**Background**

A farm-machinery dealer supplies spraying contractors who treat small, wet or terraced plots that a tractor cannot enter. It needs an unmanned electric single-rotor helicopter that sprays crops from low height. A pilot and one helper bring it in a van, refill it and change its batteries at the edge of the field.

**Goals**

- Carry 15 kg of spray liquid (15 L).
- Spray out a full load in 9 minutes or less, on one battery charge.
- Treat a strip at least 3.5 m wide, flying 2 m above the crop.
- Weigh no more than 18 kg empty, batteries included, so that two people can lift it.
- Pack down without tools to 2.2 m long, 0.55 m wide and 0.7 m high.
- Let the flight batteries be changed without tools.
- Stay steerable if drive power fails in flight, so that the pilot can bring it down.

**Constraints**

- It works in air of up to 40 °C, among spray mist and dust, and is rinsed after use.
- It survives a flat drop of 80 mm with a full load and no permanent bend.
- Filling openings have the DIN 71 thread that fits the contractors' canister adaptors.
- Volume is 200 a year.
- The maker is a light-engineering works with sheet, tube, machining, welding, woodworking, plastics and assembly departments. Outside suppliers provide castings, forgings, mouldings, gears, heat treatment, coatings, electronics and standard drive parts. It has no laminating shop for structural carbon or glass parts.

The designer's answer:

## What 15 litres asks of the rotor

1. **Flying mass.** My first allowance for the empty mass is 13.5 kg, but the piece-by-piece estimate, still to be weighed, is 15.7 kg. I size for the heavier: 30.7 kg full, or 300 N.

2. **Two blades, 2.1 m across, at 1,300 rpm.** The disc is 3.46 m². Induced speed is √(300 / (2 × 1.2 × 3.46)) = 6.0 m/s, so ideal power is 1.8 kW, or 2.8 kW at an assumed figure of merit of 0.65. That is 20 N·m on the mast; the tail brings it to about 23 N·m, or 90 A. A 1.5 m rotor packs smaller but needs 1.4 times the power: about 126 A from a motor rated at 115 A. Two blades also fold back above the boom.

3. **One saddle tank centred under the mast.** It holds about 16 L. A tank 200 mm behind the mast would move the centre of mass 15 × 200 / 30.7 = 98 mm as it filled. Two separate tanks could drain unevenly. The saddle's channel clears the frame and pump, and its funnel drains to one outlet.

4. **Four nozzles on a 1.8 m bar.** The outer ones stand at 870 mm, 83% of the rotor radius, inside the blade tips. Their 110° fans spread across the flight path. Four at 0.5 L/min match a 2 L/min pump. The arms fold on hand-screwed knuckles and drop into a hook under the boom.

## From motor to mast and tail

5. **Belt, then gear: 54/18 × 73/17 = 12.9 to 1.** A single gear pair on the same 17-tooth pinion would need a wheel about 340 mm across, wider than the 216 mm canopy. The motor gives 0.0212 N·m/A × 115 A = 2.4 N·m. With 93% efficiency the mast gets 29 N·m, against 23 needed. The acetal wheel carries 29 / 0.0568 = 511 N over a 26 mm face; tooth life needs an endurance test.

6. **A second bearing on the motor shaft.** The belt pulls 170 N, 27 mm from the motor's face. Unsupported, the 6 mm shaft would see about 170 × 27 / 21.2 = 217 MPa, reversing every turn, before belt tension. A 626 bearing carries its free end.

7. **A one-way clutch on the pinion shaft.** It is rated at 17.3 N·m. The mast's 50 N·m peak puts about 12 N·m through it. When the motor stops, the rotor runs on.

8. **A belt to the tail.** A shaft needs two bevel pairs. A separate tail motor would stop with the flight supply. A twisted belt from the mast, 75 to 14 teeth, keeps the tail turning in autorotation.

## Holding and pitching the blades

9. **Spruce blades with brass nose weights.** A solid aluminium blade of this section weighs about 1.5 kg and pulls 16 kN, which would put over 1,100 MPa in the M5 screw at the spindle's end. The wooden blade, about 0.5 kg, pulls 0.5 × 136² × 0.53 = 4.9 kN: 345 MPa in that screw. The 6 mm blade bolt sees 4,900 / (2 × 28.3) = 87 MPa in double shear. Bonded aluminium cheeks take the pull from the wood. The brass brings the balance onto the feathering axis, against flutter.

10. **Grips with separate thrust bearings.** Two 6800 bearings guide each 7075 grip; a needle thrust bearing takes the pull. The spindle floats in rubber dampers.

11. **Three swashplate servos at 120°.** I estimate at most 30 N in each pitch link. If one servo took both, it would need 60 N × 20 mm = 1.2 N·m for a moment, against 1.1 rated and 3.2 at stall; normally three share it. Horn travel is 20 × sin 37° = 12 mm. Full 9° tilt uses 8.4 mm, leaving 3.6 of the 5 mm collective: the extremes cannot be combined.

12. **Tail pitch from a servo at the tail.** This avoids a metre-long pushrod. I estimate 39 N at the slider in hover: 39 × 32/61 × 20 mm = 0.41 N·m, against 0.6 rated. Full pitch needs about 0.95 for a moment, against 1.8 at stall. A fork pushes above and below the shaft, so the slider cannot cock.

## A frame that opens, and legs that give

13. **Two 1.9 mm 7075 side plates, 70 mm apart.** Milled blocks between them carry the shafts. Each block's rear dowels sit in round holes and its front ones in slots, because two round holes 87 mm apart would fight over their pitch.

14. **A 35 × 1 mm aluminium boom with two struts.** Hover thrust at the tail, about 16 N, bends the tube at the rear saddle to 16 × 1,046 / 883 = 19 MPa even without the struts.

15. **Welded 42CrMo4 landing gear.** The splayed 15 × 1 mm hoops act as springs. The gear is hardened and tempered after welding, so the joints are treated too. Its legs hold the sump hose about 99 mm off the ground. Legs 60 mm shorter would leave 39 mm, and a stone could tear the hose and spill crop chemical on the crew.

## Current, heat and leads

16. **Packs in the nose, controls on their own pack.** Two 6-cell, 12 Ah packs in series balance the tail. A 3-cell pack feeds servos and flight electronics, so control survives loss of the flight supply.

17. **Forced air over the speed controller.** Its fins have about 15 × 2 × 25.5 × 72 mm = 0.055 m². Still air at 8 W/m²K would leave a rise of over 200 K at 100 W. A sealed 40 mm fan on a bent hood blows through the fins towards the open bay round the mast.

18. **Leads and hoses.** Heavy leads stay in the nose. The tail loom is tied along the boom. Box leads pass through grommets. The 6 × 4 mm nozzle hoses have slack under the knuckles for folding.

## Making 200 a year

- Tank: rotomoulded HDPE, suited to a large hollow shape; turned necks and outlet are spin-welded in.
- Canopy: two formed ASA halves, bonded; crown and keel have draft.
- Plates, tray, shelf and hook: laser-cut sheet.
- Blocks, clamps, tail case and levers: milled aluminium.
- Shafts, sleeves and grips: turned. The pinion is hobbed, case-hardened and ground.
- Blades: routed wood, sealed with epoxy paint.
- Bought: motor, servos, electronics modules, packs, pump, nozzles, bearings, belts and fasteners.

## Building and servicing it

1. Stack shafts and wheels on the lower block with both endless belts in place, then add the upper block.
2. Build the frame on the right plate; close it with the left. Slide the motor to tension its belt.
3. Add servos, swashplate and head.
4. Pass the boom over the tail belt. Fit the tail shaft through the case's open side and close it with its cheek, then draw the boom back to tension the belt.
5. Fit the landing gear with tank and pump, then bar and hoses.
6. Screw down the speed controller through the empty battery bay, then fit packs, fan, electronics box, canopy and blades. The canopy pulls off four knobbed posts by hand.

## Check against the brief

- **15 kg, 15 L:** volume met, at about 16 L. Hover takes 23 N·m against 29 rated, but the acetal wheel's life under that load is to be tested.
- **9 minutes:** met by the ratings, 15 / 2 = 7.5 minutes.
- **One charge:** to be tested. Even 90 A throughout takes 11.3 of 12 Ah; current falls as the tank empties, but reserve is thin, and heavier landing gear will take some of it.
- **3.5 m strip:** to be tested in the rotor's downwash.
- **18 kg empty:** to be weighed. The estimate is 15.7 kg, before the heavier landing gear that the drop calls for.
- **Packed size:** met; 1.94 × 0.48 × 0.67 m with blades levelled and folded, against 2.2 × 0.55 × 0.7 m. The arms' wing screws and the blades' friction joints need no tools.
- **Batteries without tools:** met; canopy, straps and plugs release by hand.
- **Power failure:** clutch, tail drive and separate supply provide for it; the landing is to be tested.
- **40 °C:** to be tested. I estimate 97 °C at the controller with 100 W of loss; such controllers cut back near 110 °C.
- **Mist, dust and rinsing:** sealed servos and fan, FKM seals; to be tested.
- **80 mm drop:** not met on paper. The fall, with the 15 mm that the legs give, brings 30.7 × 9.81 × 95 = 28,600 N·mm. Four legs at about 260 N/mm together answer with √(2 × 260 × 28,600) = 3,860 N, and 965 N × 202 mm / 144 mm³ = 1,350 MPa in each leg, against about 900 at yield. The hoops must be re-sized to absorb this, at some cost in weight. Heavier tube alone would also be stiffer and raise the force, and the cradle has no strength to spare. The full tank puts 3,860 × 16.4 / 30.7 / 4 = 515 N on each corner, 30 mm outside the hanger, which bends the cradle's 15 × 4.76 mm end strip to 515 × 30 / 57 = 270 MPa, about its yield. Tube, spring travel and cradle must be worked out together, and then drop-tested.
- **DIN 71:** met, at both fillers.
- **200 a year:** the processes suit it; not costed.

Trade-off I accept: the empty centre of mass lies an estimated 16 mm ahead of the mast, which uses some cyclic trim.

The model that follows still has the hoops and the cradle that are too weak for the drop. They hold up the release.

design.py (build123d, millimetres) builds the pieces and their assembly, and ends with product, the parts list, where each made piece names the folder of its shop programs. Part 1 of 4:

FILE: design.py
"""Electric single-rotor crop-spraying helicopter. x forward, y to the left, the mast at x = y = 0, the skids on z = GROUND; the finished whole is raised to stand on z = 0."""

import functools
import math
from bisect import bisect
from contextlib import contextmanager
from itertools import accumulate

from build123d import *


# ---- Rotor
ROTOR_R, HUB_Z, AZIMUTH, HOVER_PITCH, CONING = 1050, 586, 15, 5, 1.2
BLADE_BOLT_R, BLADE_ROOT, BLADE_CHORD, BLADE_THICK, BLADE_LEAD, BLADE_BUSH_D = 113, 22, 78, 11, 22, 12
WEIGHT_X, WEIGHT_BACK, WEIGHT_W, WEIGHT_TOP = (180, 920), 6.5, 5, 1.7  # the nose weight, its middle so far behind the nose
BLADE_FOLD, BLADE_SEAT = (-127, 123), Pos(0, 0, 1.5) * Rot(0, CONING, 0)
CHEEK_T, CHEEK_R, CHEEK_L, BOND_LINE, ROOT_PLAY = 3.04, 17, 60, 0.1, 0.04
HUB_HALF, HUB_D, HUB_NECK, HUB_FOOT = 22, 26, (24, 27), -46
HUB_BOLT_Z, HUB_SLIT, HUB_PINCH = -21, 14, (6, 10.3, -42)
SPINDLE_D, SPINDLE_STEP, SPINDLE_HALF, DAMPER_D, DAMPER_L = 10, 61.5, 67.75, 18, 8.5
GRIP_START, GRIP_SEAT, GRIP_THROAT, GRIP_END, GRIP_D, FORK_D, FORK_HALF = 23.5, 56, 78, 130, 26, 32, 15.2
PITCH_ARM_FLAT, PITCH_ARM_SCREWS = 12, (40, 50)
SWASH_Z, SWASH_R, PITCH_R, SWASH_ARMS, SWASH_FOOT = 525, 54, 32, (0, 120, 240), -15
SWASH_BALL, SWASH_LIP, SWASH_LUG, KEEPER_R, CIRCLIP = (25, 16, 30, 10), -6.5, 3.5, 24.2, (28.6, 1.5)  # GE15FW: ball, its width, race, its width; DIN 471 30: groove, thickness
DRIVER_X, DRIVER_Z = 16.5, -30
GUIDE_X, GUIDE_SCREWS = 64, (86, 94)
BALL_D, BALL_W, LINK_L = 7, 8, 15  # M3 ball link
LEVER_T, BUSH_D, END_PLAY = 4, 5, 0.2  # every bushed lever

# ---- Transmission
MAST_D, MAST_PLAY, MAST_BORE, MAST_Z = 15, 0.04, 10, (355, 574)
LOWER_BLOCK_Z, UPPER_BLOCK_Z, BLOCK_T, BLOCK_SCREWS = 366, 450, 10, (-18, 35, 84)
BLOCK_DOWELS, DOWEL_D, DOWEL_L, DOWEL_SEAT, DOWEL_DEPTH = (-10.5, 76.5), 3, 10, 2.99, 7.5
DOWEL_SLOT = (4, 3.02)  # length, width
MODULE, GEAR_TEETH, PINION_TEETH, PINION_X, GEAR_Z, GEAR_FACE, GEAR_WEB, BACKLASH = 1.5, 73, 17, 70, 418, 26, 8, 0.15
HELIX = math.degrees(math.acos(MODULE * (GEAR_TEETH + PINION_TEETH) / 2 / PINION_X))
PINION_Z, PINION_FACE = GEAR_Z - 2, GEAR_FACE + 4
WHEEL_HUB_D, WHEEL_HUB_Z, WHEEL_FLANGE, WHEEL_PCD, WHEEL_BOLT_Z, WHEEL_FLATS = 26, 378, 9, 40, 386, 24
BELT_PITCH, BELT_BACK, BELT_LAND, GROOVE_R, GROOVE_DEPTH = 5, 1.17, 0.57, 1.7, 2.2  # HTD 5M
MOTOR_TEETH, CLUTCH_TEETH, DRIVE_TEETH, TAIL_TEETH = 18, 54, 75, 14
MOTOR_X, MOTOR_Z, MOTOR_D, MOTOR_PCD, MOUNT_T, MOUNT_SCREWS = 136.2, 408, 56.7, 30, 8, (-18, 18)
SUPPORT_Z, SUPPORT_SCREWS = 370, (-7, 7)
CLUTCH_Z, CLUTCH, CLUTCH_HUB_D, PULLEY_FACE = 368, (14, 20, 26), 32, 17  # roller clutch HFL1426
BELT_Z = CLUTCH_Z + CLUTCH[2] / 2
IDLER_X, IDLER_D, IDLER_BAR_Z = -95, 20, 390
SERVO_Z, SERVO_HORN, SERVO_FACE, SERVO_EARS, SERVO_HOLES = 475, 20, 19, 2.5, [(x, y) for x in (-34, 14) for y in (-5, 5)]  # standard servo, 48 x 10
SERVO_SWING, COLLECTIVE, CYCLIC, FEATHER, TAIL_SWING, TAIL_PITCH = 37, 5, 9, 17, 33, 27  # each way; the collective in mm at the swashplate
DECK_T, DECK_SCREWS, POST_SCREW = 4.76, [(8, 16), (-18, 0), (10, -15)], 11
DECK_Z = UPPER_BLOCK_Z + BLOCK_T
SERVO_R = SWASH_R - BALL_W / 2 - SERVO_FACE

# ---- Tail
BOOM_Z, BOOM_D, BOOM_X, SADDLE_X, SADDLE_SCREWS, BOOM_CAP_SCREW = 403, 35, (-1218, -116), (-130, -197), (-7, -18), 24
TAIL_X, TAIL_Y, TAIL_R, TAIL_AZIMUTH = -1243, -65, 156.5, 60
CASE_HALF, CASE_INSIDE, CASE_CLAMP, CASE_PAD, CASE_PINCH = 21, 16, (22, 58), 26, (46, 27.5)
CHEEK_STUB, CHEEK_DOWEL, CHEEK_SCREWS = (14, 9), (18, 0), [(18, -9), (18, 9)]
TAIL_SHAFT_D, TAIL_SHAFT_L, TAIL_BOLT_R, TAIL_ROOT, TAIL_CHORD, TAIL_LEAD = 6, 93, 43, 6, 52, 15
TAIL_FORK_D, TAIL_FORK_HALF, TAIL_BOSS, TAIL_BUSH_D = 20, 9.2, 12.4, 7
TAIL_FLATS, TAIL_FLAT, TAIL_HUB_D = (0, TAIL_Y - 10), 2, 14
TAIL_ARM, TAIL_LINK, TAIL_GRIP_START, TAIL_GRIP_SEAT, TAIL_THROAT, TAIL_GRIP_END = 13, 19, 8, 16.5, 31, 50
SLIDER_Y, SLIDER_LUG, CRANK_X, CRANK_DROP, CRANK_W, CRANK_SCREWS, PUSHROD_Y, TAIL_SERVO_X = -32, 15, 32, 25, 9, (8.5, 15), 29, 37
YOKE_Z = SLIDER_Y - TAIL_Y - TAIL_LINK
BRACKET_SCREWS = [(53, 5), (53, 16)]
PUSHROD_Z = -CRANK_DROP + LEVER_T / 2 + BALL_W / 2
BRACKET_Y = PUSHROD_Y + BALL_W / 2 + SERVO_FACE
CLAMP_T, STRUT_CLAMP_X, STRUT_FOOT, STRUT_D, STRUT_END, HOOK_T, HOOK_SCREWS = 14, -820, (-197, 354), 8, 16, 3.04, [(-5.5, -23), (5.5, -23)]
STRUT_L = math.dist(STRUT_FOOT, (STRUT_CLAMP_X, BOOM_Z))
GUARD_X, GUARD_D, GUARD_WALL, GUARD_TOP, GUARD_DROP, GUARD_BEND, GUARD_R, GUARD_LEG = -1178, 9, 1, 381, 38, 42, 65, 162

# ---- Landing gear
LEG_D, RUNG_D, HOOP_X, HOOP_Z, HOOP_R, TRACK, SPLAY = 15, 13, 153, 315, 75, 464, 14
LEG_WALL, SKID_WALL, GROUND = 1, 0.8, -60  # the ground lies low enough for stones to pass under the sump hose
SKID_Z, RUNG_Z, SKID_TAIL, SKID_RUN, TOE_R, TOE_BEND, TOE = GROUND + LEG_D / 2, 97, -197, 394, 45, 32, 30
LEG_SHORT, RUNG_SHORT = 3, 4.5  # a coped end stops so far short of the other tube's axis
HOOP_CORNER = TRACK / 2 - (HOOP_Z - SKID_Z) * math.tan(math.radians(SPLAY))
HOOP_TANGENT = HOOP_R * math.tan(math.radians(90 - SPLAY) / 2)
LEG_L = (HOOP_Z - SKID_Z) / math.cos(math.radians(SPLAY)) - HOOP_TANGENT - LEG_SHORT
RUNG_Y = TRACK / 2 - (RUNG_Z - SKID_Z) * math.tan(math.radians(SPLAY))
CLIP_T, CLIP_GAP, SLIT = 10, 0.5, 2.6

# ---- Spray gear
TANK_L, TANK_W, TANK_CORNER, TANK_TOP, TANK_WAIST, TANK_FLOOR, TANK_WALL, SUMP = 260, 424, 70, 352, 207, 78, 3, (100, 112, 44)
TANK_EDGE, CHANNEL_HALF, NECK_Y, NECK_D, NECK_TOP, NECK_BORE, OUTLET_D = 8, 90, 155, 71, 386, 50, 18  # DIN 71 neck
CRADLE_Z, CRADLE_T, CRADLE_HALF, HANGER_Y, STOP_D, STOP_H = 274, 4.76, 109, 70, 16, 14
RECESS_W, RECESS_TOP, RECESS_DEPTH, RECESS_DRAFT = 46, 240, 12, 25
SUMP_STEM, SUMP_COLLAR = (12, 20), 3  # a stem like 12 mm tube, for the push-in elbow
TANK_STOPS = [(x * (TANK_L + STOP_D) / 2, y * (CRADLE_HALF - STOP_D / 2)) for x in (-1, 1) for y in (-1, 1)]
PUMP_SCREWS = [(x, y) for x in (-40, 10) for y in (-31, 31)]
BAR_X, BAR_Z, BAR_D, BAR_HALF, KNUCKLE_Y, KNUCKLE_LEAN, ARM_FOLD = -190, 235, 20, 895, 165, 10.8, 100.7
KNUCKLE_D, KNUCKLE_THROAT, KNUCKLE_BODY, KNUCKLE_NOSE, KNUCKLE_FLAT, TONGUE_T = 26, 17, 26, 10, 11, 8
NOZZLE_Y, INLET_X, NOZZLE_CLAMP_W = (420, 870), 18, 26

# ---- Frame and what it carries
FRAME_HALF, PLATE_T, SPACER, SPACER_SCREW = 35, 1.9, 8, 22
FRAME_OUT = FRAME_HALF + PLATE_T
TRAY_Z, TRAY_X, SHELF_Z, SHELF_X, STRAP_X = 268, (210, 385), 366, (240, 403), (235, 359)
PACK, PACK_X, END_PAD_Z, AUX_PACK, AUX_X, AUX_Z = (191, 71, 58), 297, 309, (34, 105, 24), -164.5, 346
FUSE_STUDS = [(6, side * 15, 24) for side in (-1, 1)]  # bolt-down fuse, M5 at 30
PAD_T, TRAY_SCREWS, BUTTON = 5, [(x - PACK_X, y) for x in TRAY_X for y in (-SPACER_SCREW, SPACER_SCREW)], (182, 285)
ESC_X, ESC_SCREWS, RELAY_X, RELAY_SCREWS, RADAR_X = 282, [(x, y) for x in (-30, 30) for y in (-22, 22)], 356, [(-21, 0), (21, 0)], 297
BOX_X, BOX_HALF, BOX_BED, BOX_WALL, STACK_X, ISOLATOR = (-236, -85), 36, 429, 2.4, (-116, -182), 8
GASKET_T, GASKET_GAP, LID_SCREWS, VENT = 2, 1.4, [(-227, 27), (-227, -27)], (-150, 0)
BOARD, BOARD_X, BOARD_T, STANDOFFS, SERVO_PLUGS = (90, 64), -148, 1.6, (6, 16, 16), (12.6, 0, -12.6)
SERVO_SOCKETS, SOCKET_PEGS = [*[(1, y) for y in SERVO_PLUGS], (-1, 11.5)], 3.2  # Nano-Fit 3: the board's end and y; its pegs from the edge
BOX_Z = BOX_BED + ISOLATOR
STACK = [(x, y) for x in STACK_X for y in (-SPACER_SCREW, SPACER_SCREW)]
POWER_Z = BOX_Z + BOX_WALL + STANDOFFS[0]
FLIGHT_Z = POWER_Z + BOARD_T + STANDOFFS[1]
LID_Z = FLIGHT_Z + BOARD_T + STANDOFFS[2]
GROMMETS = {3: 5, 4: 6, 5: 8}  # bore, hole; each lead leaves the box in a glue-lined sleeve, through a grommet that grips it
FLOOR_OUTLETS = {"data": (-216, 26, 3), "power": (-216, 15, 4), "driver": (-222, 0, 4), "inlet": (-224, -14, 5), "flow": (-216, -27, 3)}  # x, y, bore
FRONT_OUTLETS = [*[(y, POWER_Z + 4, 4) for y in SERVO_PLUGS], (0, FLIGHT_Z + 4, 4)]  # y, z, bore

# ---- Speed controller and its cooling, from the middle of its feet
ESC_L, ESC_W, ESC_FLANGE, ESC_SOCKET, FINS, FIN_T, FIN_ROOT, FIN_H = 72, 36, 5, 14, 15, 0.8, 24, 25.5
HOOD_POST, HOOD_L, HOOD_W, HOOD_T, HOOD_R, HOOD_CORNER, FLAP_W, FLAP_GAP, FLAP_SLOT = 45, 70, 56, 1.21, 1.3, 3, 38, 1, 2
HOOD_Z, FLAP_X = ESC_FLANGE + HOOD_POST, ESC_L / 2 + FLAP_GAP
FLAP_DROP = HOOD_Z - FIN_ROOT - FLAP_SLOT
FAN_X, FAN_S, FAN_T, FAN_PITCH, FAN_BORE, FAN_HUB, FAN_STRUT, FAN_BLADES, STUD_L = 10, 40, 28, 32, 37.4, 22, 2.5, 5, 35  # 40 mm fan, holes 32 x 32
FAN_STUDS = [(FAN_X, side * FAN_PITCH / math.sqrt(2)) for side in (-1, 1)]

# ---- Canopy: x, half width, bottom, chine, top, fullness above and below the chine
CANOPY = [(-160, 82, 335, 385, 505, 3.4, 2.4), (-60, 92, 290, 350, 505, 3.3, 2.4), (40, 100, 245, 315, 505, 3.1, 2.4), (140, 106, 220, 295, 503, 2.9, 2.4),
          (240, 108, 214, 290, 486, 2.6, 2.4), (320, 105, 216, 290, 458, 2.4, 2.4), (400, 93, 225, 290, 416, 2.3, 2.4), (460, 76, 238, 289, 374, 2.2, 2.3),
          (505, 52, 257, 288, 334, 2.1, 2.2), (530, 28, 273, 288, 308, 2, 2), (540, 9, 283, 288, 294, 2, 2)]
CANOPY_EDGE = [(112, 540), (88, 482, 40), (30, 465, 150), (-119, 467, 10), (-119, 412, 6), (-8, 388, 300), (165, 345, 300), (232, 326, 20), (245, 288, 40), (230, 250, 60), (226, 190)]
CANOPY_WALL, CANOPY_POSTS, GROMMET_HOLE, GROMMET_HALF, GROMMET_GRIP = 1.3, [(-70, 433), (SHELF_X[0], SHELF_Z - SPACER / 2)], 10, 3.5, 6.6
KNOB_D, KNOB_L, TAPE_W, TAPE_T = 6.6, 9.5, 25, 0.5
AUX_BARS = [AUX_X + side * (AUX_PACK[0] - SPACER) / 2 for side in (-1, 1)]
PACK_BAY = [PACK_X + side * (PACK[0] / 2 + 0.5 + PAD_T) for side in (-1, 1)]
END_BARS = [[(x + side * SPACER / 2, END_PAD_Z + bar - AUX_X) for bar in AUX_BARS] for x, side in zip(PACK_BAY, (-1, 1))]  # they back the pads that stop the packs fore and aft
SPACERS = [(x, z - SPACER / 2) for xs, z in ((TRAY_X, TRAY_Z), (SHELF_X, SHELF_Z), (STACK_X, BOX_BED), (AUX_BARS, AUX_Z)) for x in xs] + CANOPY_POSTS[:1] + END_BARS[0] + END_BARS[1]

# ---- Standard parts
PITCH = {3: 0.5, 4: 0.7, 5: 0.8, 6: 1}
CLEAR = {3: 3.4, 4: 4.5, 5: 5.5, 6: 6.6}
CAP_HEAD = {3: (5.5, 2.5), 4: (7, 3), 5: (8.5, 4), 6: (10, 5)}  # ISO 4762: head, key
BUTTON_HEAD = {3: (5.7, 1.65, 2), 4: (7.6, 2.2, 2.5)}  # ISO 7380: head, height, key
LOCKNUT = {3: (5.5, 2.4, 4), 4: (7, 3.2, 5), 5: (8, 4.7, 6.2)}  # ISO 10511: flats, hexagon, height
SHOULDER = {4: (3, 7, 2.2, 1.5, 7, 3, 2, 1.5, 1), 6: (5, 9.5, 3.86, 2.4, 10, 4.5, 3, 2.4, 2)}  # ISO 7379, by the ground shoulder: thread, neck, head and socket, each with its length; the relief under the head
WASHERS = {3: (3.2, 7, 0.5), 5: (5.3, 10, 1), 6: (6.4, 12, 1.6)}  # ISO 7089: bore, outside, thickness
BOLT_HOLE, TAIL_BOLT_HOLE = 6.02, 4.02  # reamed for the fitted bolts of mast and main blades, and of the tail blades
BEARINGS = {"6902": (15, 19.2, 28, 7), "6900": (10, 13.8, 22, 6), "6800": (10, 12.9, 19, 5), "6806": (30, 34, 42, 7), "625": (5, 8.5, 16, 5),
            "626": (6, 10.5, 19, 6), "MR126": (6, 7.7, 12, 4), "688": (8, 10.6, 16, 5), "F696": (6, 8.9, 15, 5)}  # bore, over the inner ring, outside, width
SEATS = {size: round(row[2] - (0.02 if row[2] > 24 else 0.01), 2) for size, row in BEARINGS.items()} | {"GE15FW": SWASH_BALL[2] - 0.02, "HFL1426": CLUTCH[1] - 0.03}  # N7, R6 for the drawn cup; with retaining compound
SLEEVE_D, YOKE_BORE = 8.006, 7.98  # k5 in the tail slider's 688 bearing, and a press in its yoke
THRUSTS = {"AXK0821": (8, 21, 5.75, 1), "F6": (6, 12, 4.5, 1.5)}  # bore, outside, height with both washers, the outer washer

X, Y, Z, ORIGIN = Vector(1, 0, 0), Vector(0, 1, 0), Vector(0, 0, 1), Vector(0, 0, 0)
CUT, SIDES = Mode.SUBTRACT, (1, -1)


# ======================================================================== Sketches and features

def at(point, z=Z, x=None):
    """The place with its origin at point and its axes along z and x."""
    z = Vector(z).normalized()
    x = Vector(x) if x is not None else X if abs(z.X) < 0.9 else Y
    return Location(Plane(Vector(point), x - z * x.dot(z), z))


def polar(r, angle, z=0):
    return Vector(r * math.cos(math.radians(angle)), r * math.sin(math.radians(angle)), z)


def pitch_radius(teeth):
    return teeth * BELT_PITCH / 2 / math.pi


IDLER_Y = pitch_radius(TAIL_TEETH) + BELT_BACK + IDLER_D / 2


def outline(*corners):
    """A flat sketch through (x, y) or (x, y, corner radius)."""
    with BuildSketch(mode=Mode.PRIVATE) as sketch:
        with BuildLine():
            Polyline(*[c[:2] for c in corners], close=True)
        make_face()
        for x, y, radius in (c for c in corners if len(c) == 3):
            fillet(sketch.vertices().sort_by_distance((x, y, 0))[0], radius)
    return sketch.sketch


def both_sides(corners):
    return [*corners, *[(-c[0], *c[1:]) for c in corners[::-1]]]


def half_section(*corners):
    """The sketch of a turned piece through (radius, z) or (radius, z, chamfer)."""
    points = []
    for before, here, after in zip((corners[-1], *corners), corners, (*corners[1:], corners[0])):
        p = Vector(here[0], 0, here[1])
        points += [p + (Vector(q[0], 0, q[1]) - p).normalized() * here[2] for q in (before, after)] if len(here) == 3 else [p]
    return Face(Wire.make_polygon(points))


def block(xs, ys, zs, mode=Mode.ADD):
    with Locations(tuple(sum(span) / 2 for span in (xs, ys, zs))):
        Box(*(abs(b - a) for a, b in (xs, ys, zs)), mode=mode)


def boss(d, length, way, *feet, mode=Mode.ADD):
    with Locations(*[at(foot, way) for foot in feet]):
        Cylinder(d / 2, length, align=(Align.CENTER, Align.CENTER, Align.MIN), mode=mode)


def drill(d, depth, way, *mouths):
    boss(d, depth, way, *mouths, mode=CUT)


def tap(d, depth, way, *mouths):
    """Blind threads, with the core hole running on."""
    drill(d, depth, way, *mouths)
    drill(d - PITCH[d], depth + 2 * PITCH[d], way, *mouths)


def countersink(d, wide, way, *mouths):
    with Locations(*[at(mouth, way) for mouth in mouths]):
        Cone(wide / 2, d / 2, (wide - d) / 2, align=(Align.CENTER, Align.CENTER, Align.MIN), mode=CUT)


def seat(d, depth, way, *mouths):
    """Fine bores with a lead-in."""
    drill(d, depth, way, *mouths)
    countersink(d, d + 0.6, way, *mouths)


def hexagon(flats, z0, z1, mode=Mode.ADD):
    extrude(Face(Wire.make_polygon([polar(flats / math.sqrt(3), 60 * k, z0) for k in range(6)])), z1 - z0, dir=Z, mode=mode)


def ring(bore, outside, length):
    with BuildPart() as part:
        boss(outside, length, Z, ORIGIN)
        drill(bore, length, Z, ORIGIN)
    return part.part


# ======================================================================== Canopy

def canopy_row(s):
    """The row at s (0 to 1) along the canopy, on curves through the listed rows that never overshoot them."""
    steps = [math.hypot(b[0] - a[0], 2 * (b[1] - a[1])) for a, b in zip(CANOPY, CANOPY[1:])]
    rates = [[(v - u) / h for u, v in zip(a, b)] for a, b, h in zip(CANOPY, CANOPY[1:], steps)]
    slopes = [rates[0], *([2 * p * q / (p + q) if p * q > 0 else 0 for p, q in zip(a, b)] for a, b in zip(rates, rates[1:])), rates[-1]]
    run = [0, *accumulate(steps)]
    k = min(max(bisect(run, s * run[-1]) - 1, 0), len(steps) - 1)
    t, h = (s * run[-1] - run[k]) / steps[k], steps[k]
    return [(1 + 2 * t) * (1 - t) ** 2 * a + t * (1 - t) ** 2 * h * p + t * t * (3 - 2 * t) * b + t * t * (t - 1) * h * q for a, b, p, q in zip(CANOPY[k], CANOPY[k + 1], slopes[k], slopes[k + 1])]


def canopy_rib(s):
    """Points of the left half's section, from the crown over the chine to the keel; crown and keel have a slight vee for draft."""
    x, half, bottom, chine, top, above, below = canopy_row(s)
    quarters = []
    for high, power, lean, count in ((top - chine, above, 0, 14), (bottom - chine, below, 0.25, 10)):
        unit = [(math.sin((200 - k) * math.pi / 400) ** (2 / power), math.sin(k * math.pi / 400) ** (2 / power)) for k in range(201)]
        fine = [Vector(x, half * c * (1 - lean * r), chine + r * (high - math.copysign(0.06 * half * c, high))) for c, r in unit]
        run = [0, *accumulate((b - a).length for a, b in zip(fine, fine[1:]))]
        spots = [(bisect(run, d := run[-1] * k / count) - 1, d) for k in range(count)]
        quarters.append([fine[i] + (fine[i + 1] - fine[i]) * ((d - run[i]) / (run[i + 1] - run[i])) for i, d in spots] + fine[-1:])
    return quarters[0][:0:-1] + quarters[1]


@functools.cache
def canopy_body(wall, past):
    """The left half as a solid, wall inside the skin, carried on past the seam."""
    wires = []
    for s in [k / 29 * (1 - wall / 260) for k in range(30)]:
        rib, behind, points = canopy_rib(s), canopy_rib(s - 0.002), []
        for k, (p, q) in enumerate(zip(rib, behind)):
            inward = (rib[k + 1] - rib[k - 1]).cross(X).normalized() if 0 < k < len(rib) - 1 else Z if k else -Z
            points.append(p + inward * wall * math.hypot(1, (p - q).dot(inward) / (p - q).X))
        points[0], points[-1] = points[0] + Vector(0, -0.3, 0.02), points[-1] + Vector(0, -0.3, -0.02)
        skirt = [points[-1], points[-1] + Vector(0, -past, -0.08 * past), points[0] + Vector(0, -past, 0.08 * past), points[0]]
        wires.append(Wire([Edge.make_spline(points, parameters=list(range(len(points)))), *(Edge.make_line(a, b) for a, b in zip(skirt, skirt[1:]))]))
    return Solid.make_loft(wires)


@functools.cache
def canopy_half_width(x, z):
    """Where the middle of the wall lies."""
    return round(max(p.Y for p, _ in canopy_body(0, 3).find_intersection_points(Axis((x, 0, z), Y))) - CANOPY_WALL / 2, 1)


@functools.cache
def make_canopy_left():
    with BuildPart() as half:
        add(canopy_body(0, 3))
        add(canopy_body(CANOPY_WALL, 8), mode=CUT)
        block((-200, 600), (-20, BOND_LINE), (150, 560), CUT)  # epoxy fills the seam, and glass tape backs it
        extrude(Plane.XZ * outline(*CANOPY_EDGE, (-200, CANOPY_EDGE[-1][1]), (-200, CANOPY_EDGE[0][1])), 150, both=True, mode=CUT)
        drill(GROMMET_HOLE, 150, Y, *[(x, 0, z) for x, z in CANOPY_POSTS])
    return half.part


def make_canopy_right():
    return mirror(make_canopy_left(), Plane.XZ)


def tape_section(s, edge):
    """Across the seam on the inside of the wall, at the crown (edge 0) or the keel (edge -1)."""
    seam, inside = canopy_rib(s)[edge], canopy_body(CANOPY_WALL, 8)
    ray = (seam - Vector(seam.X - 40, 0, CANOPY[-1][3])).normalized()
    rays = [Axis(seam - ray * 25 + Y * (TAPE_W * k / 4), ray) for k in range(3)]
    left = [max((hit for hit, _ in inside.find_intersection_points(axis)), key=ray.dot) for axis in rays]
    points = [Vector(p.X, -p.Y, p.Z) for p in left[:0:-1]] + left
    return Wire.make_polygon(points + [p - ray * TAPE_T for p in points[::-1]])


def make_seam_tape():
    # laid in epoxy inside crown, nose and keel, it laps both halves
    stations = [1 - (k / 24) ** 1.5 for k in range(1, 24)]
    crown, keel = ([tape_section(s, edge) for s in stations if canopy_row(s)[0] > CANOPY_EDGE[edge][0]] for edge in (0, -1))
    return Solid.make_loft(crown[::-1] + keel, ruled=True)


def post_length(k):
    return canopy_half_width(*CANOPY_POSTS[k]) - GROMMET_HALF - FRAME_OUT


def post_blank(length):
    with BuildPart() as post:
        revolve(half_section((0, -8), (1.5, -8, 0.4), (1.5, 0), (4.5, 0, 0.3), (4.5, length, 0.5), (0, length)), Axis.Z)
        tap(3, 8, -Z, (0, 0, length))
    return post.part


def canopy_post(length):
    blank = post_blank(length)
    with BuildPart() as post:
        add(blank)
        drill(2.6, 10, Y, (0, -5, length - 14))  # for a tommy bar
    return post.part


def make_canopy_bush():
    # a knobbed spigot that stays screwed to its post; the canopy's sides spring out, and the grommets pull off and push on by hand
    r, knob = BUSH_D / 2, KNOB_D / 2
    with BuildPart() as bush:
        revolve(half_section((1.55, 0), (r, 0), (r, GROMMET_GRIP), (knob, GROMMET_GRIP + 1), (knob, KNOB_L - 1), (knob - 0.4, KNOB_L), (1.55, KNOB_L)), Axis.Z)
    return bush.part


def make_rear_post():
    return canopy_post(post_length(0))


def make_front_post():
    return canopy_post(post_length(1))


# ======================================================================== Tank and spray bar

@functools.cache
def tank_body(wall):
    """The tank as a solid, wall inside its skin, in its place in the helicopter."""
    floor, top, groove = TANK_FLOOR + wall, TANK_TOP - wall, CRADLE_Z - CRADLE_T - 1.2
    slopes = [(big - small) / 2 / (TANK_WAIST - TANK_FLOOR) for big, small in zip((TANK_L, TANK_W), SUMP)]
    insets = [wall * (math.hypot(1, s) - s) for s in slopes]
    waist = TANK_WAIST + wall * math.tan(math.atan(sum(slopes) / 2) / 2)
    channel = [(CHANNEL_HALF + 30, top + 5), (CHANNEL_HALF + 30, top), (CHANNEL_HALF + wall, top, 14 - wall), (CHANNEL_HALF + wall, CRADLE_Z + wall, TANK_EDGE + 1 - wall),
               (CRADLE_HALF + 2 + wall, CRADLE_Z + wall, 0.8 + wall), (CRADLE_HALF + 2 + wall, groove - wall, 0.8 + wall)]  # grooves for the cradle
    with BuildPart() as body:
        with BuildSketch(Plane.XY.offset(floor)):
            RectangleRounded(SUMP[0] - 2 * insets[0], SUMP[1] - 2 * insets[1], SUMP[2] - sum(insets) / 2)
        with BuildSketch(Plane.XY.offset(waist), Plane.XY.offset(top)):
            RectangleRounded(TANK_L - 2 * wall, TANK_W - 2 * wall, TANK_CORNER - wall)
        loft(ruled=True)
        extrude(Plane.YZ * outline(*both_sides(channel)), TANK_L, both=True, mode=CUT)
        crown = [e for face in body.faces() if face.center().Z > groove - wall - 1 and face.bounding_box().size.X > TANK_L - 10 and face.bounding_box().min.Z > waist + 1 for e in face.edges()]
        fillet([e for e in crown if crown.count(e) == 1] + body.edges().group_by(Axis.Z)[0], TANK_EDGE - wall)
        fillet(body.edges().filter_by(lambda e: abs(e.center().Z - waist) < 0.01), 40 - wall)
        for depth in (RECESS_DEPTH + wall, -2):  # the recess in the front wall runs out on the funnel
            grow = wall / math.cos(math.radians(RECESS_DRAFT)) + (RECESS_DEPTH - depth) * math.tan(math.radians(RECESS_DRAFT))
            with BuildSketch(Plane.YZ.offset(TANK_L / 2 - depth)):
                with Locations((0, RECESS_TOP - 50)):
                    RectangleRounded(RECESS_W + 2 * grow, 100 + 2 * grow, 6 + grow)
        loft(mode=CUT)
        recess = [e for face in body.faces() if face.center().X > SUMP[0] and abs(face.center().Y) < RECESS_W and face.bounding_box().size.Y < 2 * RECESS_W for e in face.edges()]
        fillet([e for e in recess if recess.count(e) == 1], TANK_EDGE - wall)
    return body.part


def tank_skin():
    skin = tank_body(0)
    with BuildPart() as tank:
        add(skin)
        with Locations(*[(0, -TANK_W / 2, z) for z in range(230, 336, 15)]):
            Box(30, 1, 2, mode=CUT)  # level ticks
    return tank.part


def make_tank():
    skin, room = tank_skin(), tank_body(TANK_WALL)
    with BuildPart() as tank:
        add(skin)
        add(room, mode=CUT)
        drill(NECK_BORE, 6, -Z, *[(0, side * NECK_Y, TANK_TOP) for side in SIDES])
        drill(OUTLET_D, 6, Z, (0, 0, TANK_FLOOR))
    return tank.part


def make_filler_neck():
    # spin-welded into the tank instead of moulded with it, so that its DIN 71 thread can be turned
    height, spigot = NECK_TOP - TANK_TOP, NECK_BORE / 2
    with BuildPart() as neck:
        revolve(half_section((spigot - 2, -TANK_WALL), (spigot, -TANK_WALL, 0.5), (spigot, 0), (NECK_D / 2, 0, 0.3), (NECK_D / 2, height, 2), (29, height, 0.5), (29, 8), (spigot - 2, 2)), Axis.Z)
    return neck.part


def make_sump_boss():
    # spin-welded into the tank
    r, foot = SUMP_STEM[0] / 2, -SUMP_COLLAR - SUMP_STEM[1]
    with BuildPart() as part:
        revolve(half_section((3.25, foot), (r, foot, 0.8), (r, -SUMP_COLLAR), (14, -SUMP_COLLAR, 1), (14, 0), (OUTLET_D / 2, 0), (OUTLET_D / 2, TANK_WALL, 0.5), (3.25, TANK_WALL)), Axis.Z)
    return part.part


def make_cradle():
    with BuildPart() as cradle:
        with BuildSketch():
            RectangleRounded(2 * HOOP_X + 16, 2 * CRADLE_HALF, 8)
            for x, length in ((-99, 94), (84, 124)):
                with Locations((x, 0)):
                    RectangleRounded(length, 156, 22, mode=CUT)
            with Locations((-15, 59), (-15, 0), (-15, -59)):
                RectangleRounded(50, 38, 10, mode=CUT)
            with Locations(*TANK_STOPS):
                SlotCenterToCenter(4, 4.8, mode=CUT)  # the stops are set to the tank as moulded
        extrude(amount=CRADLE_T)
        drill(CLEAR[4], CRADLE_T, Z, *[(x * HOOP_X, y * HANGER_Y) for x in SIDES for y in SIDES])
        drill(4, CRADLE_T, Z, *PUMP_SCREWS)
    return cradle.part


def make_tank_stop():
    with BuildPart() as stop:
        revolve(half_section((CLEAR[4] / 2, 0), (STOP_D / 2, 0), (STOP_D / 2, STOP_H, 1), (CLEAR[4] / 2, STOP_H)), Axis.Z)
    return stop.part


def make_bar_centre():
    return ring(BAR_D - 2, BAR_D, 2 * (KNUCKLE_Y - KNUCKLE_BODY))


def make_spray_arm():
    return ring(BAR_D - 2, BAR_D, BAR_HALF - KNUCKLE_Y - KNUCKLE_BODY)


def knuckle_blank(reach):
    """The pivot lies along y at z = 0; the spigot below is bonded into a tube."""
    spigot, foot = BAR_D / 2 - 1.05, -KNUCKLE_BODY - 20
    with BuildPart() as blank:
        revolve(half_section((0, reach), (KNUCKLE_D / 2, reach, 1), (KNUCKLE_D / 2, -KNUCKLE_BODY, 2), (spigot, -KNUCKLE_BODY), (spigot, foot, 0.5), (0, foot)), Axis.Z)
        drill(13, 20, Z, (0, 0, foot))
    return blank.part


def make_knuckle_fork():
    blank = knuckle_blank(KNUCKLE_NOSE)
    with BuildPart() as fork:
        add(blank)
        for ys in ((-TONGUE_T / 2, TONGUE_T / 2), (KNUCKLE_FLAT, 20), (-20, -KNUCKLE_FLAT)):
            block((-20, 20), ys, (-KNUCKLE_THROAT, 20), CUT)
        drill(6.1, 20, Y, ORIGIN)
        drill(6, 20, -Y, ORIGIN)
    return fork.part


def make_knuckle_tongue():
    blank = knuckle_blank(KNUCKLE_THROAT)
    with BuildPart() as tongue:
        add(blank)
        for side in SIDES:
            block((-20, 20), (side * (TONGUE_T / 2 - 0.02), side * 20), (-KNUCKLE_THROAT, 20), CUT)
        block((-20, 5), (-20, 20), (KNUCKLE_NOSE, 20), CUT)  # what is left stops the spread arm on the fork's throat
        drill(6.2, 20, Y, (0, -10, 0))
    return tongue.part


def make_nozzle_clamp():
    with BuildPart() as clamp:
        with BuildSketch():
            add(outline((27, -13, 1), (27, 15, 2), (-8, 15, 6), (-12, 7, 2.5), (-21, 7, 1), (-21, -7, 1), (-12, -7, 2.5), (-8, -13, 6)))
            Circle(BAR_D / 2, mode=CUT)
        extrude(amount=NOZZLE_CLAMP_W / 2, both=True)
        block((-25, 0), (-SLIT / 2, SLIT / 2), (-20, 20), CUT)
        drill(12.2, 28, -Y, (INLET_X, 15, 0))
        drill(CLEAR[3], 7, Y, (-17, 0, 0))
        drill(3, 7, -Y, (-17, 0, 0))
    return clamp.part


# ======================================================================== Landing gear

def bent_tube(path, d, wall):
    with BuildPart() as tube:
        with BuildSketch(Plane(path @ 0, z_dir=path % 0)):
            Circle(d / 2)
            Circle(d / 2 - wall, mode=CUT)
        sweep(path=path)
    return tube.part


def dog_leg(first, radius, angle, second):
    """A run along x, a bend toward y, and a second run."""
    with BuildLine() as path:
        Line((0, 0), (first, 0))
        bend = JernArc((first, 0), (1, 0), radius, angle)
        PolarLine(bend @ 1, second, angle)
    return path.wire()


def make_hoop():
    with BuildLine() as path:
        top = Line((HOOP_TANGENT - HOOP_CORNER, 0), (HOOP_CORNER - HOOP_TANGENT, 0))
        for end, side in ((0, -1), (1, 1)):
            bend = JernArc(top @ end, (side, 0), HOOP_R, -side * (90 - SPLAY))
            Line(bend @ 1, bend @ 1 + polar(LEG_L, side * SPLAY - 90))
    tube = bent_tube(path.wire(), LEG_D, LEG_WALL)
    with BuildPart() as hoop:
        add(tube)
        drill(LEG_D + 0.1, 2 * LEG_D, Z, *[(side * TRACK / 2, SKID_Z - HOOP_Z, -LEG_D) for side in SIDES])  # coped to the skids
    return hoop.part


def make_skid():
    return bent_tube(dog_leg(SKID_RUN, TOE_R, TOE_BEND, TOE), LEG_D, SKID_WALL)


def make_rung():
    with BuildPart() as rung:
        with BuildSketch(Plane.YZ):
            Circle(RUNG_D / 2)
            Circle(RUNG_D / 2 - SKID_WALL, mode=CUT)
        extrude(amount=HOOP_X - RUNG_SHORT, both=True)
        drill(LEG_D + 0.1, 2 * LEG_D, Z, *[(side * HOOP_X, 0, -LEG_D) for side in SIDES])  # coped to the legs
        drill(3, RUNG_D, -Z, ORIGIN)  # vent for welding
    return rung.part


def clip_screw(d):
    """How far from the axis of a tube of diameter d its clamp's screws stand."""
    return d / 2 + 4.5


def clip_holes(d):
    """Where the side plate's screws enter a tube's clamp."""
    return [(x, d / 2 + 6.5) for x in (-5, 5)]


def tube_saddle(d):
    half = clip_screw(d) + 4
    with BuildPart() as saddle:
        with BuildSketch():
            add(outline((-half, CLIP_GAP), (half, CLIP_GAP), (half, d / 2 + 5, 3), (8, d / 2 + 11.5, 3), (-8, d / 2 + 11.5, 3), (-half, d / 2 + 5, 3)))
            Circle(d / 2, mode=CUT)
        extrude(amount=CLIP_T / 2, both=True)
        drill(4, CLIP_T, Z, *[(x, y, -CLIP_T / 2) for x, y in clip_holes(d)])
        tap(4, 8.5, Y, *[(side * clip_screw(d), CLIP_GAP, 0) for side in SIDES])
    return saddle.part


def tube_cap(d, screw, thick):
    half = screw + 4
    with BuildPart() as cap:
        with BuildSketch() as sketch:
            Circle(d / 2 + 3.5)
            RectangleRounded(2 * half, 18, 1)
            fillet(sketch.vertices().filter_by(lambda v: abs(v.X) < screw), 2.5)
            Circle(d / 2, mode=CUT)
        extrude(amount=thick / 2, both=True)
        block((-d * 2, d * 2), (-d, CLIP_GAP), (-thick, thick), CUT)
        drill(CLEAR[4], 9, Y, *[(side * screw, 0, 0) for side in SIDES])
    return cap.part


def make_hoop_saddle():
    return tube_saddle(LEG_D)


def make_hoop_cap():
    return tube_cap(LEG_D, clip_screw(LEG_D), CLIP_T)


def make_bar_saddle():
    return tube_saddle(BAR_D)


def make_bar_cap():
    return tube_cap(BAR_D, clip_screw(BAR_D), CLIP_T)


def make_tank_hanger():
    half, foot = clip_screw(LEG_D) + 4, CRADLE_Z - HOOP_Z
    with BuildPart() as hanger:
        with BuildSketch():
            add(outline((half, -CLIP_GAP), (-half, -CLIP_GAP), (-half, -9, 2), (-9, -9, 3.5), (-5, -14, 6), (-5, foot), (5, foot), (5, -14, 6), (9, -9, 3.5), (half, -9, 2)))
            Circle(LEG_D / 2, mode=CUT)
        extrude(amount=CLIP_T / 2, both=True)
        drill(4, 10, -Y, *[(side * clip_screw(LEG_D), 0, 0) for side in SIDES])
        tap(4, 9, Y, (0, foot, 0))
    return hanger.part


# ======================================================================== Frame

PLATE_M4, PLATE_DOWELS = ([(x, z) for x in xs for z in (LOWER_BLOCK_Z - BLOCK_T / 2, UPPER_BLOCK_Z + BLOCK_T / 2)] for xs in (BLOCK_SCREWS, BLOCK_DOWELS))
PLATE_CLIPS = [(x + u, z + v) for x, z, d in ((HOOP_X, HOOP_Z, LEG_D), (-HOOP_X, HOOP_Z, LEG_D), (BAR_X, BAR_Z, BAR_D)) for u, v in clip_holes(d)]
PLATE_M3 = [(x, BOOM_Z + z) for x in SADDLE_X for z in SADDLE_SCREWS] + [(IDLER_X + x, IDLER_BAR_Z) for x in (-4, 4)]
PLATE_SLOTS = [(MOTOR_X + x, z - MOUNT_T / 2) for xs, z in ((SUPPORT_SCREWS, SUPPORT_Z), (MOUNT_SCREWS, MOTOR_Z)) for x in xs]


def make_side_plate():
    notches = [corner for x in STRAP_X for corner in ((x - 11, TRAY_Z), (x - 11, TRAY_Z - 2.5, 1), (x + 11, TRAY_Z - 2.5, 1), (x + 11, TRAY_Z))]
    with BuildPart() as plate:
        with BuildSketch():
            add(outline((-204, BOX_BED, 3), (-204, 246, 3), (-178, 246, 3), (-178, 323.5, 6), (170, 323.5, 5), (170, 252, 10), (250, 246, 60), (409, 254, 8), (409, SHELF_Z, 3),
                        (196, SHELF_Z, 4), (166, 411, 6), (112, 411, 8), (98, DECK_Z, 5), (-76, DECK_Z, 5), (-83, BOX_BED, 4)))
            for window in (
                [(-62, 393, 5), (39, 393, 3), (39, 369, 3), (104, 369, 5), (104, 394, 5), (54, 397, 6), (54, 447, 6), (-62, 447, 8)],  # wheels and belts
                [(PACK_BAY[0], TRAY_Z, 1), *notches, (PACK_BAY[1], TRAY_Z, 1), (PACK_BAY[1], 345, 3), (PACK_BAY[0], 345, 3)],  # flight packs
                [(-189, AUX_Z + 1, 4), (-140, AUX_Z + 1, 4), (-140, 382, 4), (-189, 382, 4)],  # auxiliary pack
                [(-120, 336, 6), (-34, 336, 6), (-34, 378, 6), (-120, 378, 6)],
                [(-22, 334, 6), (92, 334, 6), (92, 351, 6), (-22, 351, 6)],
                [(116, 342, 5), (176, 342, 4), (170, 357, 5), (116, 357, 5)],
                [(116, 375, 6), (163, 375, 4), (156, 392, 6), (116, 392, 6)],
            ):
                add(outline(*window), mode=CUT)
            with Locations(*PLATE_SLOTS):
                SlotCenterToCenter(4, CLEAR[4], mode=CUT)  # the motor slides to tension its belt
            with Locations(*PLATE_DOWELS[2:]):
                SlotOverall(*DOWEL_SLOT, mode=CUT)  # a bearing block's rear dowel locates it; the front one only levels it
        extrude(amount=PLATE_T)
        drill(CLEAR[4], PLATE_T, Z, *PLATE_M4, *PLATE_CLIPS, STRUT_FOOT)
        drill(CLEAR[3], PLATE_T, Z, *PLATE_M3, *SPACERS)
        drill(DOWEL_D, PLATE_T, Z, *PLATE_DOWELS[:2])
        drill(8.4, PLATE_T, Z, BUTTON)
    return plate.part


def side_threads(d, depth, *spots):
    """Threads at (x, z) in both ends of a piece that lies between the side plates."""
    for side in SIDES:
        tap(d, depth, Y * -side, *[(x, side * FRAME_HALF, z) for x, z in spots])


def make_frame_spacer():
    with BuildPart() as spacer:
        Box(SPACER, 2 * FRAME_HALF, SPACER)
        side_threads(3, 7.5, (0, 0))
        drill(3, SPACER, Z, *[(0, side * SPACER_SCREW, -SPACER / 2) for side in SIDES])
    return spacer.part


def make_bearing_block():
    rear, middle, front = BLOCK_SCREWS
    edge = [(rear - 6, FRAME_HALF, 1), (rear + 12, FRAME_HALF, 1), (rear + 12, 19, 7), (middle - 6, 19, 7), (middle - 6, FRAME_HALF, 1), (middle + 6, FRAME_HALF, 1), (middle + 6, 16, 7),
            (front - 12, 16, 7), (front - 12, FRAME_HALF, 1), (front + 6, FRAME_HALF, 1), (front + 6, 14, 7), (GUIDE_SCREWS[1] + 5, 5, 3)]
    with BuildPart() as part:
        with BuildSketch():
            add(outline(*edge, *[(x, -y, r) for x, y, r in edge[::-1]]))
            with Locations((38, 0)):
                RectangleRounded(37, 20, 4.5, mode=CUT)  # the front servo's link dips in here
        extrude(amount=BLOCK_T)
        for x, size in ((0, "6902"), (PINION_X, "6900")):
            seat(SEATS[size], BEARINGS[size][3], Z, (x, 0))
            drill(BEARINGS[size][2] - 3.5, BLOCK_T, Z, (x, 0))
        drill(3, BLOCK_T, Z, *DECK_SCREWS, *[(x, 0) for x in GUIDE_SCREWS])
        side_threads(4, 9.5, *[(x, BLOCK_T / 2) for x in BLOCK_SCREWS])
        for side in SIDES:
            drill(DOWEL_SEAT, DOWEL_DEPTH + 1, Y * -side, *[(x, side * FRAME_HALF, BLOCK_T / 2) for x in BLOCK_DOWELS])
    return part.part


def make_motor_mount():
    with BuildPart() as mount:
        with BuildSketch():
            RectangleRounded(48, 2 * FRAME_HALF, 2)
            with Locations((0, FRAME_HALF), (0, -FRAME_HALF)):
                RectangleRounded(25, 32, 7, mode=CUT)
        extrude(amount=-MOUNT_T)
        drill(16, MOUNT_T, -Z, ORIGIN)
        drill(CLEAR[4], MOUNT_T, -Z, *[polar(MOTOR_PCD / 2, 45 + 90 * k) for k in range(4)])  # motor face: 4 x M4 on 30
        side_threads(4, 9.5, *[(x, -MOUNT_T / 2) for x in MOUNT_SCREWS])
    return mount.part


def make_motor_support():
    # its bearing carries the free end of the motor's shaft, so that the belt pulls between two bearings
    with BuildPart() as support:
        with BuildSketch():
            RectangleRounded(25, 2 * FRAME_HALF, 2)
        extrude(amount=-MOUNT_T)
        seat(SEATS["626"], BEARINGS["626"][3], -Z, ORIGIN)
        drill(16, MOUNT_T, -Z, ORIGIN)
        side_threads(4, 9.5, *[(x, -MOUNT_T / 2) for x in SUPPORT_SCREWS])
    return support.part


def make_battery_tray():
    with BuildPart() as tray:
        with BuildSketch():
            RectangleRounded(198, 2 * PACK[1] + 1, 8)
            with GridLocations(52, 100, 3, 2):
                SlotOverall(36, 16, mode=CUT)
        extrude(amount=PLATE_T)
        drill(CLEAR[3], PLATE_T, Z, *TRAY_SCREWS)
    return tray.part


def make_pack_pad():
    with BuildPart() as pad:
        with BuildSketch():
            RectangleRounded(PACK[0], 2 * PACK[1], 6)
        extrude(amount=PAD_T)
        drill(7, PAD_T, Z, *TRAY_SCREWS)
    return pad.part


def make_auxiliary_pad():
    with BuildPart() as pad:
        with BuildSketch():
            RectangleRounded(AUX_PACK[0], 2 * FRAME_HALF - 2, 3)
        extrude(amount=PAD_T)
    return pad.part


def make_shelf():
    with BuildPart() as shelf:
        with BuildSketch():
            add(outline((224, -FRAME_HALF + 0.5, 4), (409, -FRAME_HALF + 0.5, 4), (409, FRAME_HALF - 0.5, 4), (224, FRAME_HALF - 0.5, 4)))
            with Locations((ESC_X, 0)):
                RectangleRounded(58, 30, 6, mode=CUT)
        extrude(amount=PLATE_T)
        drill(CLEAR[3], PLATE_T, Z, *[(x, side * SPACER_SCREW) for x in SHELF_X for side in SIDES])
        drill(CLEAR[3], PLATE_T, Z, *[(ESC_X + x, y) for x, y in ESC_SCREWS], *[(RELAY_X + x, y) for x, y in RELAY_SCREWS])
    return shelf.part


def hood_roof():
    with BuildPart() as roof:
        with BuildSketch():
            RectangleRounded(HOOD_L, HOOD_W, HOOD_CORNER)
        extrude(amount=HOOD_T)
        drill(ESC_W, HOOD_T, Z, (FAN_X, 0))
        drill(CLEAR[3], HOOD_T, Z, *ESC_SCREWS)
        drill(3, HOOD_T, Z, *FAN_STUDS)  # for M3 clinch studs
    return roof.part


def make_fan_hood():
    # it roofs the controller's fins and its flap shuts their front, so that the fan's air leaves aft, out of the nose; the slot under the flap blows on relay and fuse
    roof, root, front = hood_roof(), HOOD_L / 2, FLAP_X + HOOD_T
    flap = outline((root, 0), (FLAP_X, 0, HOOD_R), (FLAP_X, -FLAP_DROP), (front, -FLAP_DROP), (front, HOOD_T, HOOD_R + HOOD_T), (root, HOOD_T))
    with BuildPart() as hood:
        add(roof)
        extrude(Plane.XZ * flap, FLAP_W / 2, both=True)
        fillet(hood.edges().filter_by(Axis.X).group_by(Axis.Z)[0], HOOD_CORNER)
    return hood.part


def box_plan(inset):
    return Pos(sum(BOX_X) / 2, 0) * outline(*[(x * ((BOX_X[1] - BOX_X[0]) / 2 - inset), y * (BOX_HALF - inset), 4 - inset) for x, y in ((-1, -1), (1, -1), (1, 1), (-1, 1))])


def make_electronics_box():
    height = LID_Z - BOX_Z
    with BuildPart() as box:
        extrude(box_plan(0), height - GASKET_GAP)
        extrude(Pos(0, 0, BOX_WALL) * box_plan(BOX_WALL), height, mode=CUT)
        for x, y in LID_SCREWS:
            block((BOX_X[0] + 2, x), (y, math.copysign(BOX_HALF - 2, y)), (0, height - 4))
        boss(7, height, Z, *LID_SCREWS)
        drill(2.3, 9, -Z, *[(x, y, height) for x, y in LID_SCREWS])
        drill(CLEAR[3], BOX_WALL, Z, *STACK, VENT)
        for x, y, bore in FLOOR_OUTLETS.values():
            drill(GROMMETS[bore], BOX_WALL, Z, (x, y))
        for y, z, bore in FRONT_OUTLETS:
            drill(GROMMETS[bore], BOX_WALL, -X, (BOX_X[1], y, z - BOX_Z))
    return box.part


def make_lid_gasket():
    # closed-cell foam; the lid comes down on the standoffs and bosses, and squeezes it by 30%
    with BuildPart() as gasket:
        extrude(box_plan(0), GASKET_T)
        extrude(box_plan(BOX_WALL + 0.3), GASKET_T, mode=CUT)
    return gasket.part

def make_box_lid():
    with BuildPart() as lid:
        extrude(box_plan(BOX_WALL + 0.3), -3)
        extrude(Pos(sum(BOX_X) / 2, 0) * Face.make_rect(BOX_X[1] - BOX_X[0] - 9, 2 * BOX_HALF - 9), -3, mode=CUT)
        extrude(box_plan(0), BOX_WALL)
        chamfer(lid.edges().group_by(Axis.Z)[-1], 0.5)
        drill(CLEAR[3], BOX_WALL, Z, *STACK, *LID_SCREWS)
    return lid.part


def bare_board():
    with BuildPart() as board:
        with BuildSketch():
            RectangleRounded(*BOARD, 2)
        extrude(amount=BOARD_T)
        drill(3.2, BOARD_T, Z, *[(x - BOARD_X, y) for x, y in STACK])
    return board.part


def make_power_board():
    # this and the flight board are drawn bare; their layouts place the components
    bare = bare_board()
    with BuildPart() as board:
        add(bare)
        drill(1.7, BOARD_T, Z, *[(edge * (BOARD[0] / 2 - SOCKET_PEGS), y + side * 2.5) for edge, y in SERVO_SOCKETS for side in SIDES])
    return board.part


def make_flight_board():
    return bare_board()


# ======================================================================== Transmission

def make_mast():
    length, r = MAST_Z[1] - MAST_Z[0], (MAST_D - MAST_PLAY) / 2
    with BuildPart() as mast:
        revolve(half_section((MAST_BORE / 2, 0), (r, 0, 0.5), (r, length, 0.5), (MAST_BORE / 2, length)), Axis.Z)
        drill(BOLT_HOLE, 20, Y, *[(0, -10, z - MAST_Z[0]) for z in (WHEEL_BOLT_Z, HUB_Z + HUB_BOLT_Z)])
    return mast.part


def make_mast_sleeve():
    # the rotor's lift passes from the bolted wheel hub through it to the upper bearing's inner ring
    return ring(MAST_D, 18.5, UPPER_BLOCK_Z - GEAR_Z - GEAR_WEB)


def make_mast_collar():
    with BuildPart() as collar:
        with BuildSketch(Plane.XY.offset(1)) as sketch:
            Circle(11.5)
            add(outline((0, -6), (18, -6, 1.5), (18, 6, 1.5), (0, 6)))
            fillet(sketch.vertices().filter_by(lambda v: 5 < v.X < 11), 2.5)
        extrude(amount=8)
        boss(18.5, 1, Z, ORIGIN)  # bears on the inner ring only
        drill(MAST_D, 9, Z, ORIGIN)
        block((0, 20), (-SLIT / 2, SLIT / 2), (0, 9), CUT)
        drill(CLEAR[3], 6, Y, (14, 0, 5))
        drill(3, 6, -Y, (14, 0, 5))
    return collar.part


def helical_teeth(teeth, z, face, hand):
    """An involute gear of 20 degrees, with a tooth on +x at its lower face."""
    r = MODULE * teeth / 2 / math.cos(math.radians(HELIX))
    pressure = math.atan(math.tan(math.radians(20)) / math.cos(math.radians(HELIX)))
    base, root, tip = r * math.cos(pressure), r - 1.25 * MODULE, r + MODULE

    def flank(radius, k, side):
        a = math.acos(min(base / radius, 1))
        half = math.pi / 2 / teeth - BACKLASH / 2 / r + math.tan(pressure) - pressure - math.tan(a) + a
        return polar(radius, 360 * k / teeth + side * math.degrees(half), z)

    edges, radii = [], (root, r - 0.6 * MODULE, r, r + 0.5 * MODULE, tip)
    for k in range(teeth):
        edges += [Edge.make_spline([flank(q, k, -1) for q in radii]), Edge.make_line(flank(tip, k, -1), flank(tip, k, 1)),
                  Edge.make_spline([flank(q, k, 1) for q in radii[::-1]]), Edge.make_line(flank(root, k, 1), flank(root, k + 1, -1))]
    return Solid.extrude_linear_with_rotation(Face(Wire(edges)), (0, 0, z), (0, 0, face), hand * helix_turn(teeth, face))


def helix_turn(teeth, length):
    return math.degrees(2 * length * math.sin(math.radians(HELIX)) / MODULE / teeth)


def tip_radius(teeth):
    return MODULE * (teeth / 2 / math.cos(math.radians(HELIX)) + 1)


def main_gear_blank():
    r = tip_radius(GEAR_TEETH)
    with BuildPart() as blank:
        revolve(half_section((WHEEL_HUB_D / 2, 0), (r, 0), (r, GEAR_FACE), (47, GEAR_FACE), (47, GEAR_WEB), (WHEEL_HUB_D / 2, GEAR_WEB)), Axis.Z)
    return blank.part


def make_main_gear():
    with BuildPart() as gear:
        add(helical_teeth(GEAR_TEETH, 0, GEAR_FACE, 1))
        drill(94, GEAR_FACE, Z, (0, 0, GEAR_WEB))
        drill(WHEEL_HUB_D, GEAR_WEB, Z, ORIGIN)
        drill(4.1, GEAR_WEB, Z, *[polar(WHEEL_PCD / 2, 90 * k) for k in range(4)])
    return gear.part


def make_gear_ring():
    # it spreads the screws' clamping force over the acetal web
    with BuildPart() as part:
        boss(WHEEL_PCD + 12, PLATE_T, Z, ORIGIN)
        drill(WHEEL_HUB_D + 1, PLATE_T, Z, ORIGIN)
        drill(CLEAR[4], PLATE_T, Z, *[polar(WHEEL_PCD / 2, 90 * k) for k in range(4)])
    return part.part


def pinion_blank(stock=0, over=0):
    """z = 0 is the top of the lower bearing; stock is left on the seats for grinding, and over on the tips of the teeth."""
    teeth, top, collar = PINION_Z - LOWER_BLOCK_Z, UPPER_BLOCK_Z - LOWER_BLOCK_Z, CLUTCH_Z + CLUTCH[2] + END_PLAY - LOWER_BLOCK_Z
    r, journal, race = tip_radius(PINION_TEETH) + over, 5 + stock, CLUTCH[0] / 2 + stock
    with BuildPart() as blank:
        revolve(half_section((0, -6), (journal, -6, 0.5 + stock), (journal, 2), (race, 2, 0.3 + stock), (race, collar), (10, collar), (10, collar + 2), (7, collar + 2, 0.6), (7, teeth, 0.6), (r, teeth, 2.5 + over),
                             (r, teeth + PINION_FACE, 2.5 + over), (6.5, teeth + PINION_FACE, 1), (6.5, top), (journal, top), (journal, top + 6, 0.5 + stock), (0, top + 6)), Axis.Z)
    return blank.part


def make_pinion_shaft():
    blank = pinion_blank(over=0.5)
    with BuildPart() as shaft:
        add(helical_teeth(PINION_TEETH, PINION_Z - LOWER_BLOCK_Z, PINION_FACE, -1))
        Cylinder(10.5, 200)
        add(blank, mode=Mode.INTERSECT)
    return shaft.part


def make_clutch_washer():
    with BuildPart() as washer:
        revolve(half_section((5.05, 0), (6.7, 0), (6.7, 0.8), (10, 0.8), (10, 2), (5.05, 2)), Axis.Z)
    return washer.part


def pulley_sketch(teeth):
    """HTD 5M grooves, one of them on +x."""
    r = pitch_radius(teeth) - BELT_LAND
    with BuildSketch(mode=Mode.PRIVATE) as sketch:
        Circle(r)
        with PolarLocations(r - GROOVE_DEPTH + GROOVE_R + 1, teeth):
            SlotCenterToCenter(2, 2 * GROOVE_R, mode=CUT)
    return sketch.sketch


def make_clutch_pulley():
    """z = 0 is the middle of the belt; the hub houses the drawn cup over its whole length."""
    half, foot = CLUTCH[2] / 2, -PULLEY_FACE / 2
    with BuildPart() as pulley:
        extrude(pulley_sketch(CLUTCH_TEETH), PULLEY_FACE / 2, both=True)
        drill(73, PULLEY_FACE, Z, (0, 0, foot + 4))
        Cylinder(CLUTCH_HUB_D / 2, CLUTCH[2])
        seat(SEATS["HFL1426"], CLUTCH[2], -Z, (0, 0, half))
        drill(14, 4, Z, *[polar(26, 60 * k, foot) for k in range(6)])
    return pulley.part


def make_tail_drive_pulley():
    with BuildPart() as pulley:
        extrude(pulley_sketch(DRIVE_TEETH), 12)
        drill(104, 12, Z, (0, 0, 3))
        seat(WHEEL_HUB_D, 3, -Z, (0, 0, 3))
        drill(4.1, 3, Z, *[polar(WHEEL_PCD / 2, 45 + 90 * k) for k in range(4)])
        drill(18, 3, Z, *[polar(39, 36 * k) for k in range(10)])
    return pulley.part


def wheel_hub_blank():
    """z = 0 is the face that carries the main gear."""
    r, foot = WHEEL_HUB_D / 2 - 0.02, WHEEL_HUB_Z - GEAR_Z
    with BuildPart() as blank:
        revolve(half_section((MAST_D / 2, foot, 0.3), (r, foot, 0.5), (r, -WHEEL_FLANGE), (25, -WHEEL_FLANGE, 0.5), (25, 0, 0.5), (r, 0), (r, GEAR_WEB, 0.5), (MAST_D / 2, GEAR_WEB, 0.3)), Axis.Z)
    return blank.part


def make_wheel_hub():
    blank, bolt = wheel_hub_blank(), WHEEL_BOLT_Z - GEAR_Z
    with BuildPart() as hub:
        add(blank)
        for side in SIDES:
            block((-15, 15), (side * WHEEL_FLATS / 2, side * 15), (-50, bolt + 7), CUT)
        drill(BOLT_HOLE, 30, Y, (0, -15, bolt))
        drill(4, WHEEL_FLANGE, -Z, *[polar(WHEEL_PCD / 2, 45 * k) for k in range(8)])
    return hub.part


def make_idler_bar():
    top = BOOM_Z - BEARINGS["625"][3] / 2 - IDLER_BAR_Z
    with BuildPart() as bar:
        with BuildSketch():
            RectangleRounded(15, 2 * FRAME_HALF, 1)
        extrude(amount=4, both=True)
        boss(8, top, Z, *[(0, side * IDLER_Y) for side in SIDES])
        drill(5, top + 4, -Z, *[(0, side * IDLER_Y, top) for side in SIDES])
        side_threads(3, 7.5, (-4, 0), (4, 0))
    return bar.part


def make_idler():
    r, bore = IDLER_D / 2, SEATS["625"] / 2
    with BuildPart() as idler:
        revolve(half_section((6.5, -6), (r + 1.5, -6), (r + 1.5, -5), (r, -5), (r, 5), (r + 1.5, 5), (r + 1.5, 6), (bore, 6, 0.3), (bore, -2.5), (6.5, -2.5)), Axis.Z)
    return idler.part


def post_spots():
    """The places of the six servo posts on the deck: x outward, the origin under the face that carries the servo's ear."""
    return [Rot(0, 0, arm) * Pos(SERVO_R, SERVO_HORN - x, 0) for arm in SWASH_ARMS for x, _ in SERVO_HOLES[::2]]


def make_servo_deck():
    lobe = [(SERVO_R + 9, 0, 3), (SERVO_R + 9, 22, 6), (SERVO_R + 2, 59, 3), (12, 59, 3), (12, 44, 6)]
    screws = [(spot * Pos(-POST_SCREW, 0)).position for spot in post_spots()]
    with BuildPart() as deck:
        with BuildSketch():
            add(outline(*[(*tuple(Vector(u, v).rotate(Axis.Z, arm))[:2], r) for arm in SWASH_ARMS for u, v, r in lobe]))
            Circle(12, mode=CUT)
            with Locations(*[Vector(24, 30).rotate(Axis.Z, arm) for arm in SWASH_ARMS]):
                Circle(7, mode=CUT)
        extrude(amount=DECK_T)
        drill(3, DECK_T, Z, *screws)
        drill(CLEAR[3], DECK_T, Z, *DECK_SCREWS)
        countersink(CLEAR[3], 6.8, -Z, *[(x, y, DECK_T) for x, y in DECK_SCREWS])
    return deck.part


def make_servo_post():
    middle = SERVO_Z - DECK_Z - DECK_T
    with BuildPart() as post:
        extrude(Plane.XZ * outline((0, 0), (0, 20, 1), (-5, 20, 1), (-5, 3.5, 2.5), (-16, 3.5, 1), (-16, 0)), 3.8, both=True)
        drill(3, 8, -X, *[(0, 0, middle + y) for _, y in SERVO_HOLES[:2]])
        drill(CLEAR[3], 3.5, Z, (-POST_SCREW, 0))
    return post.part
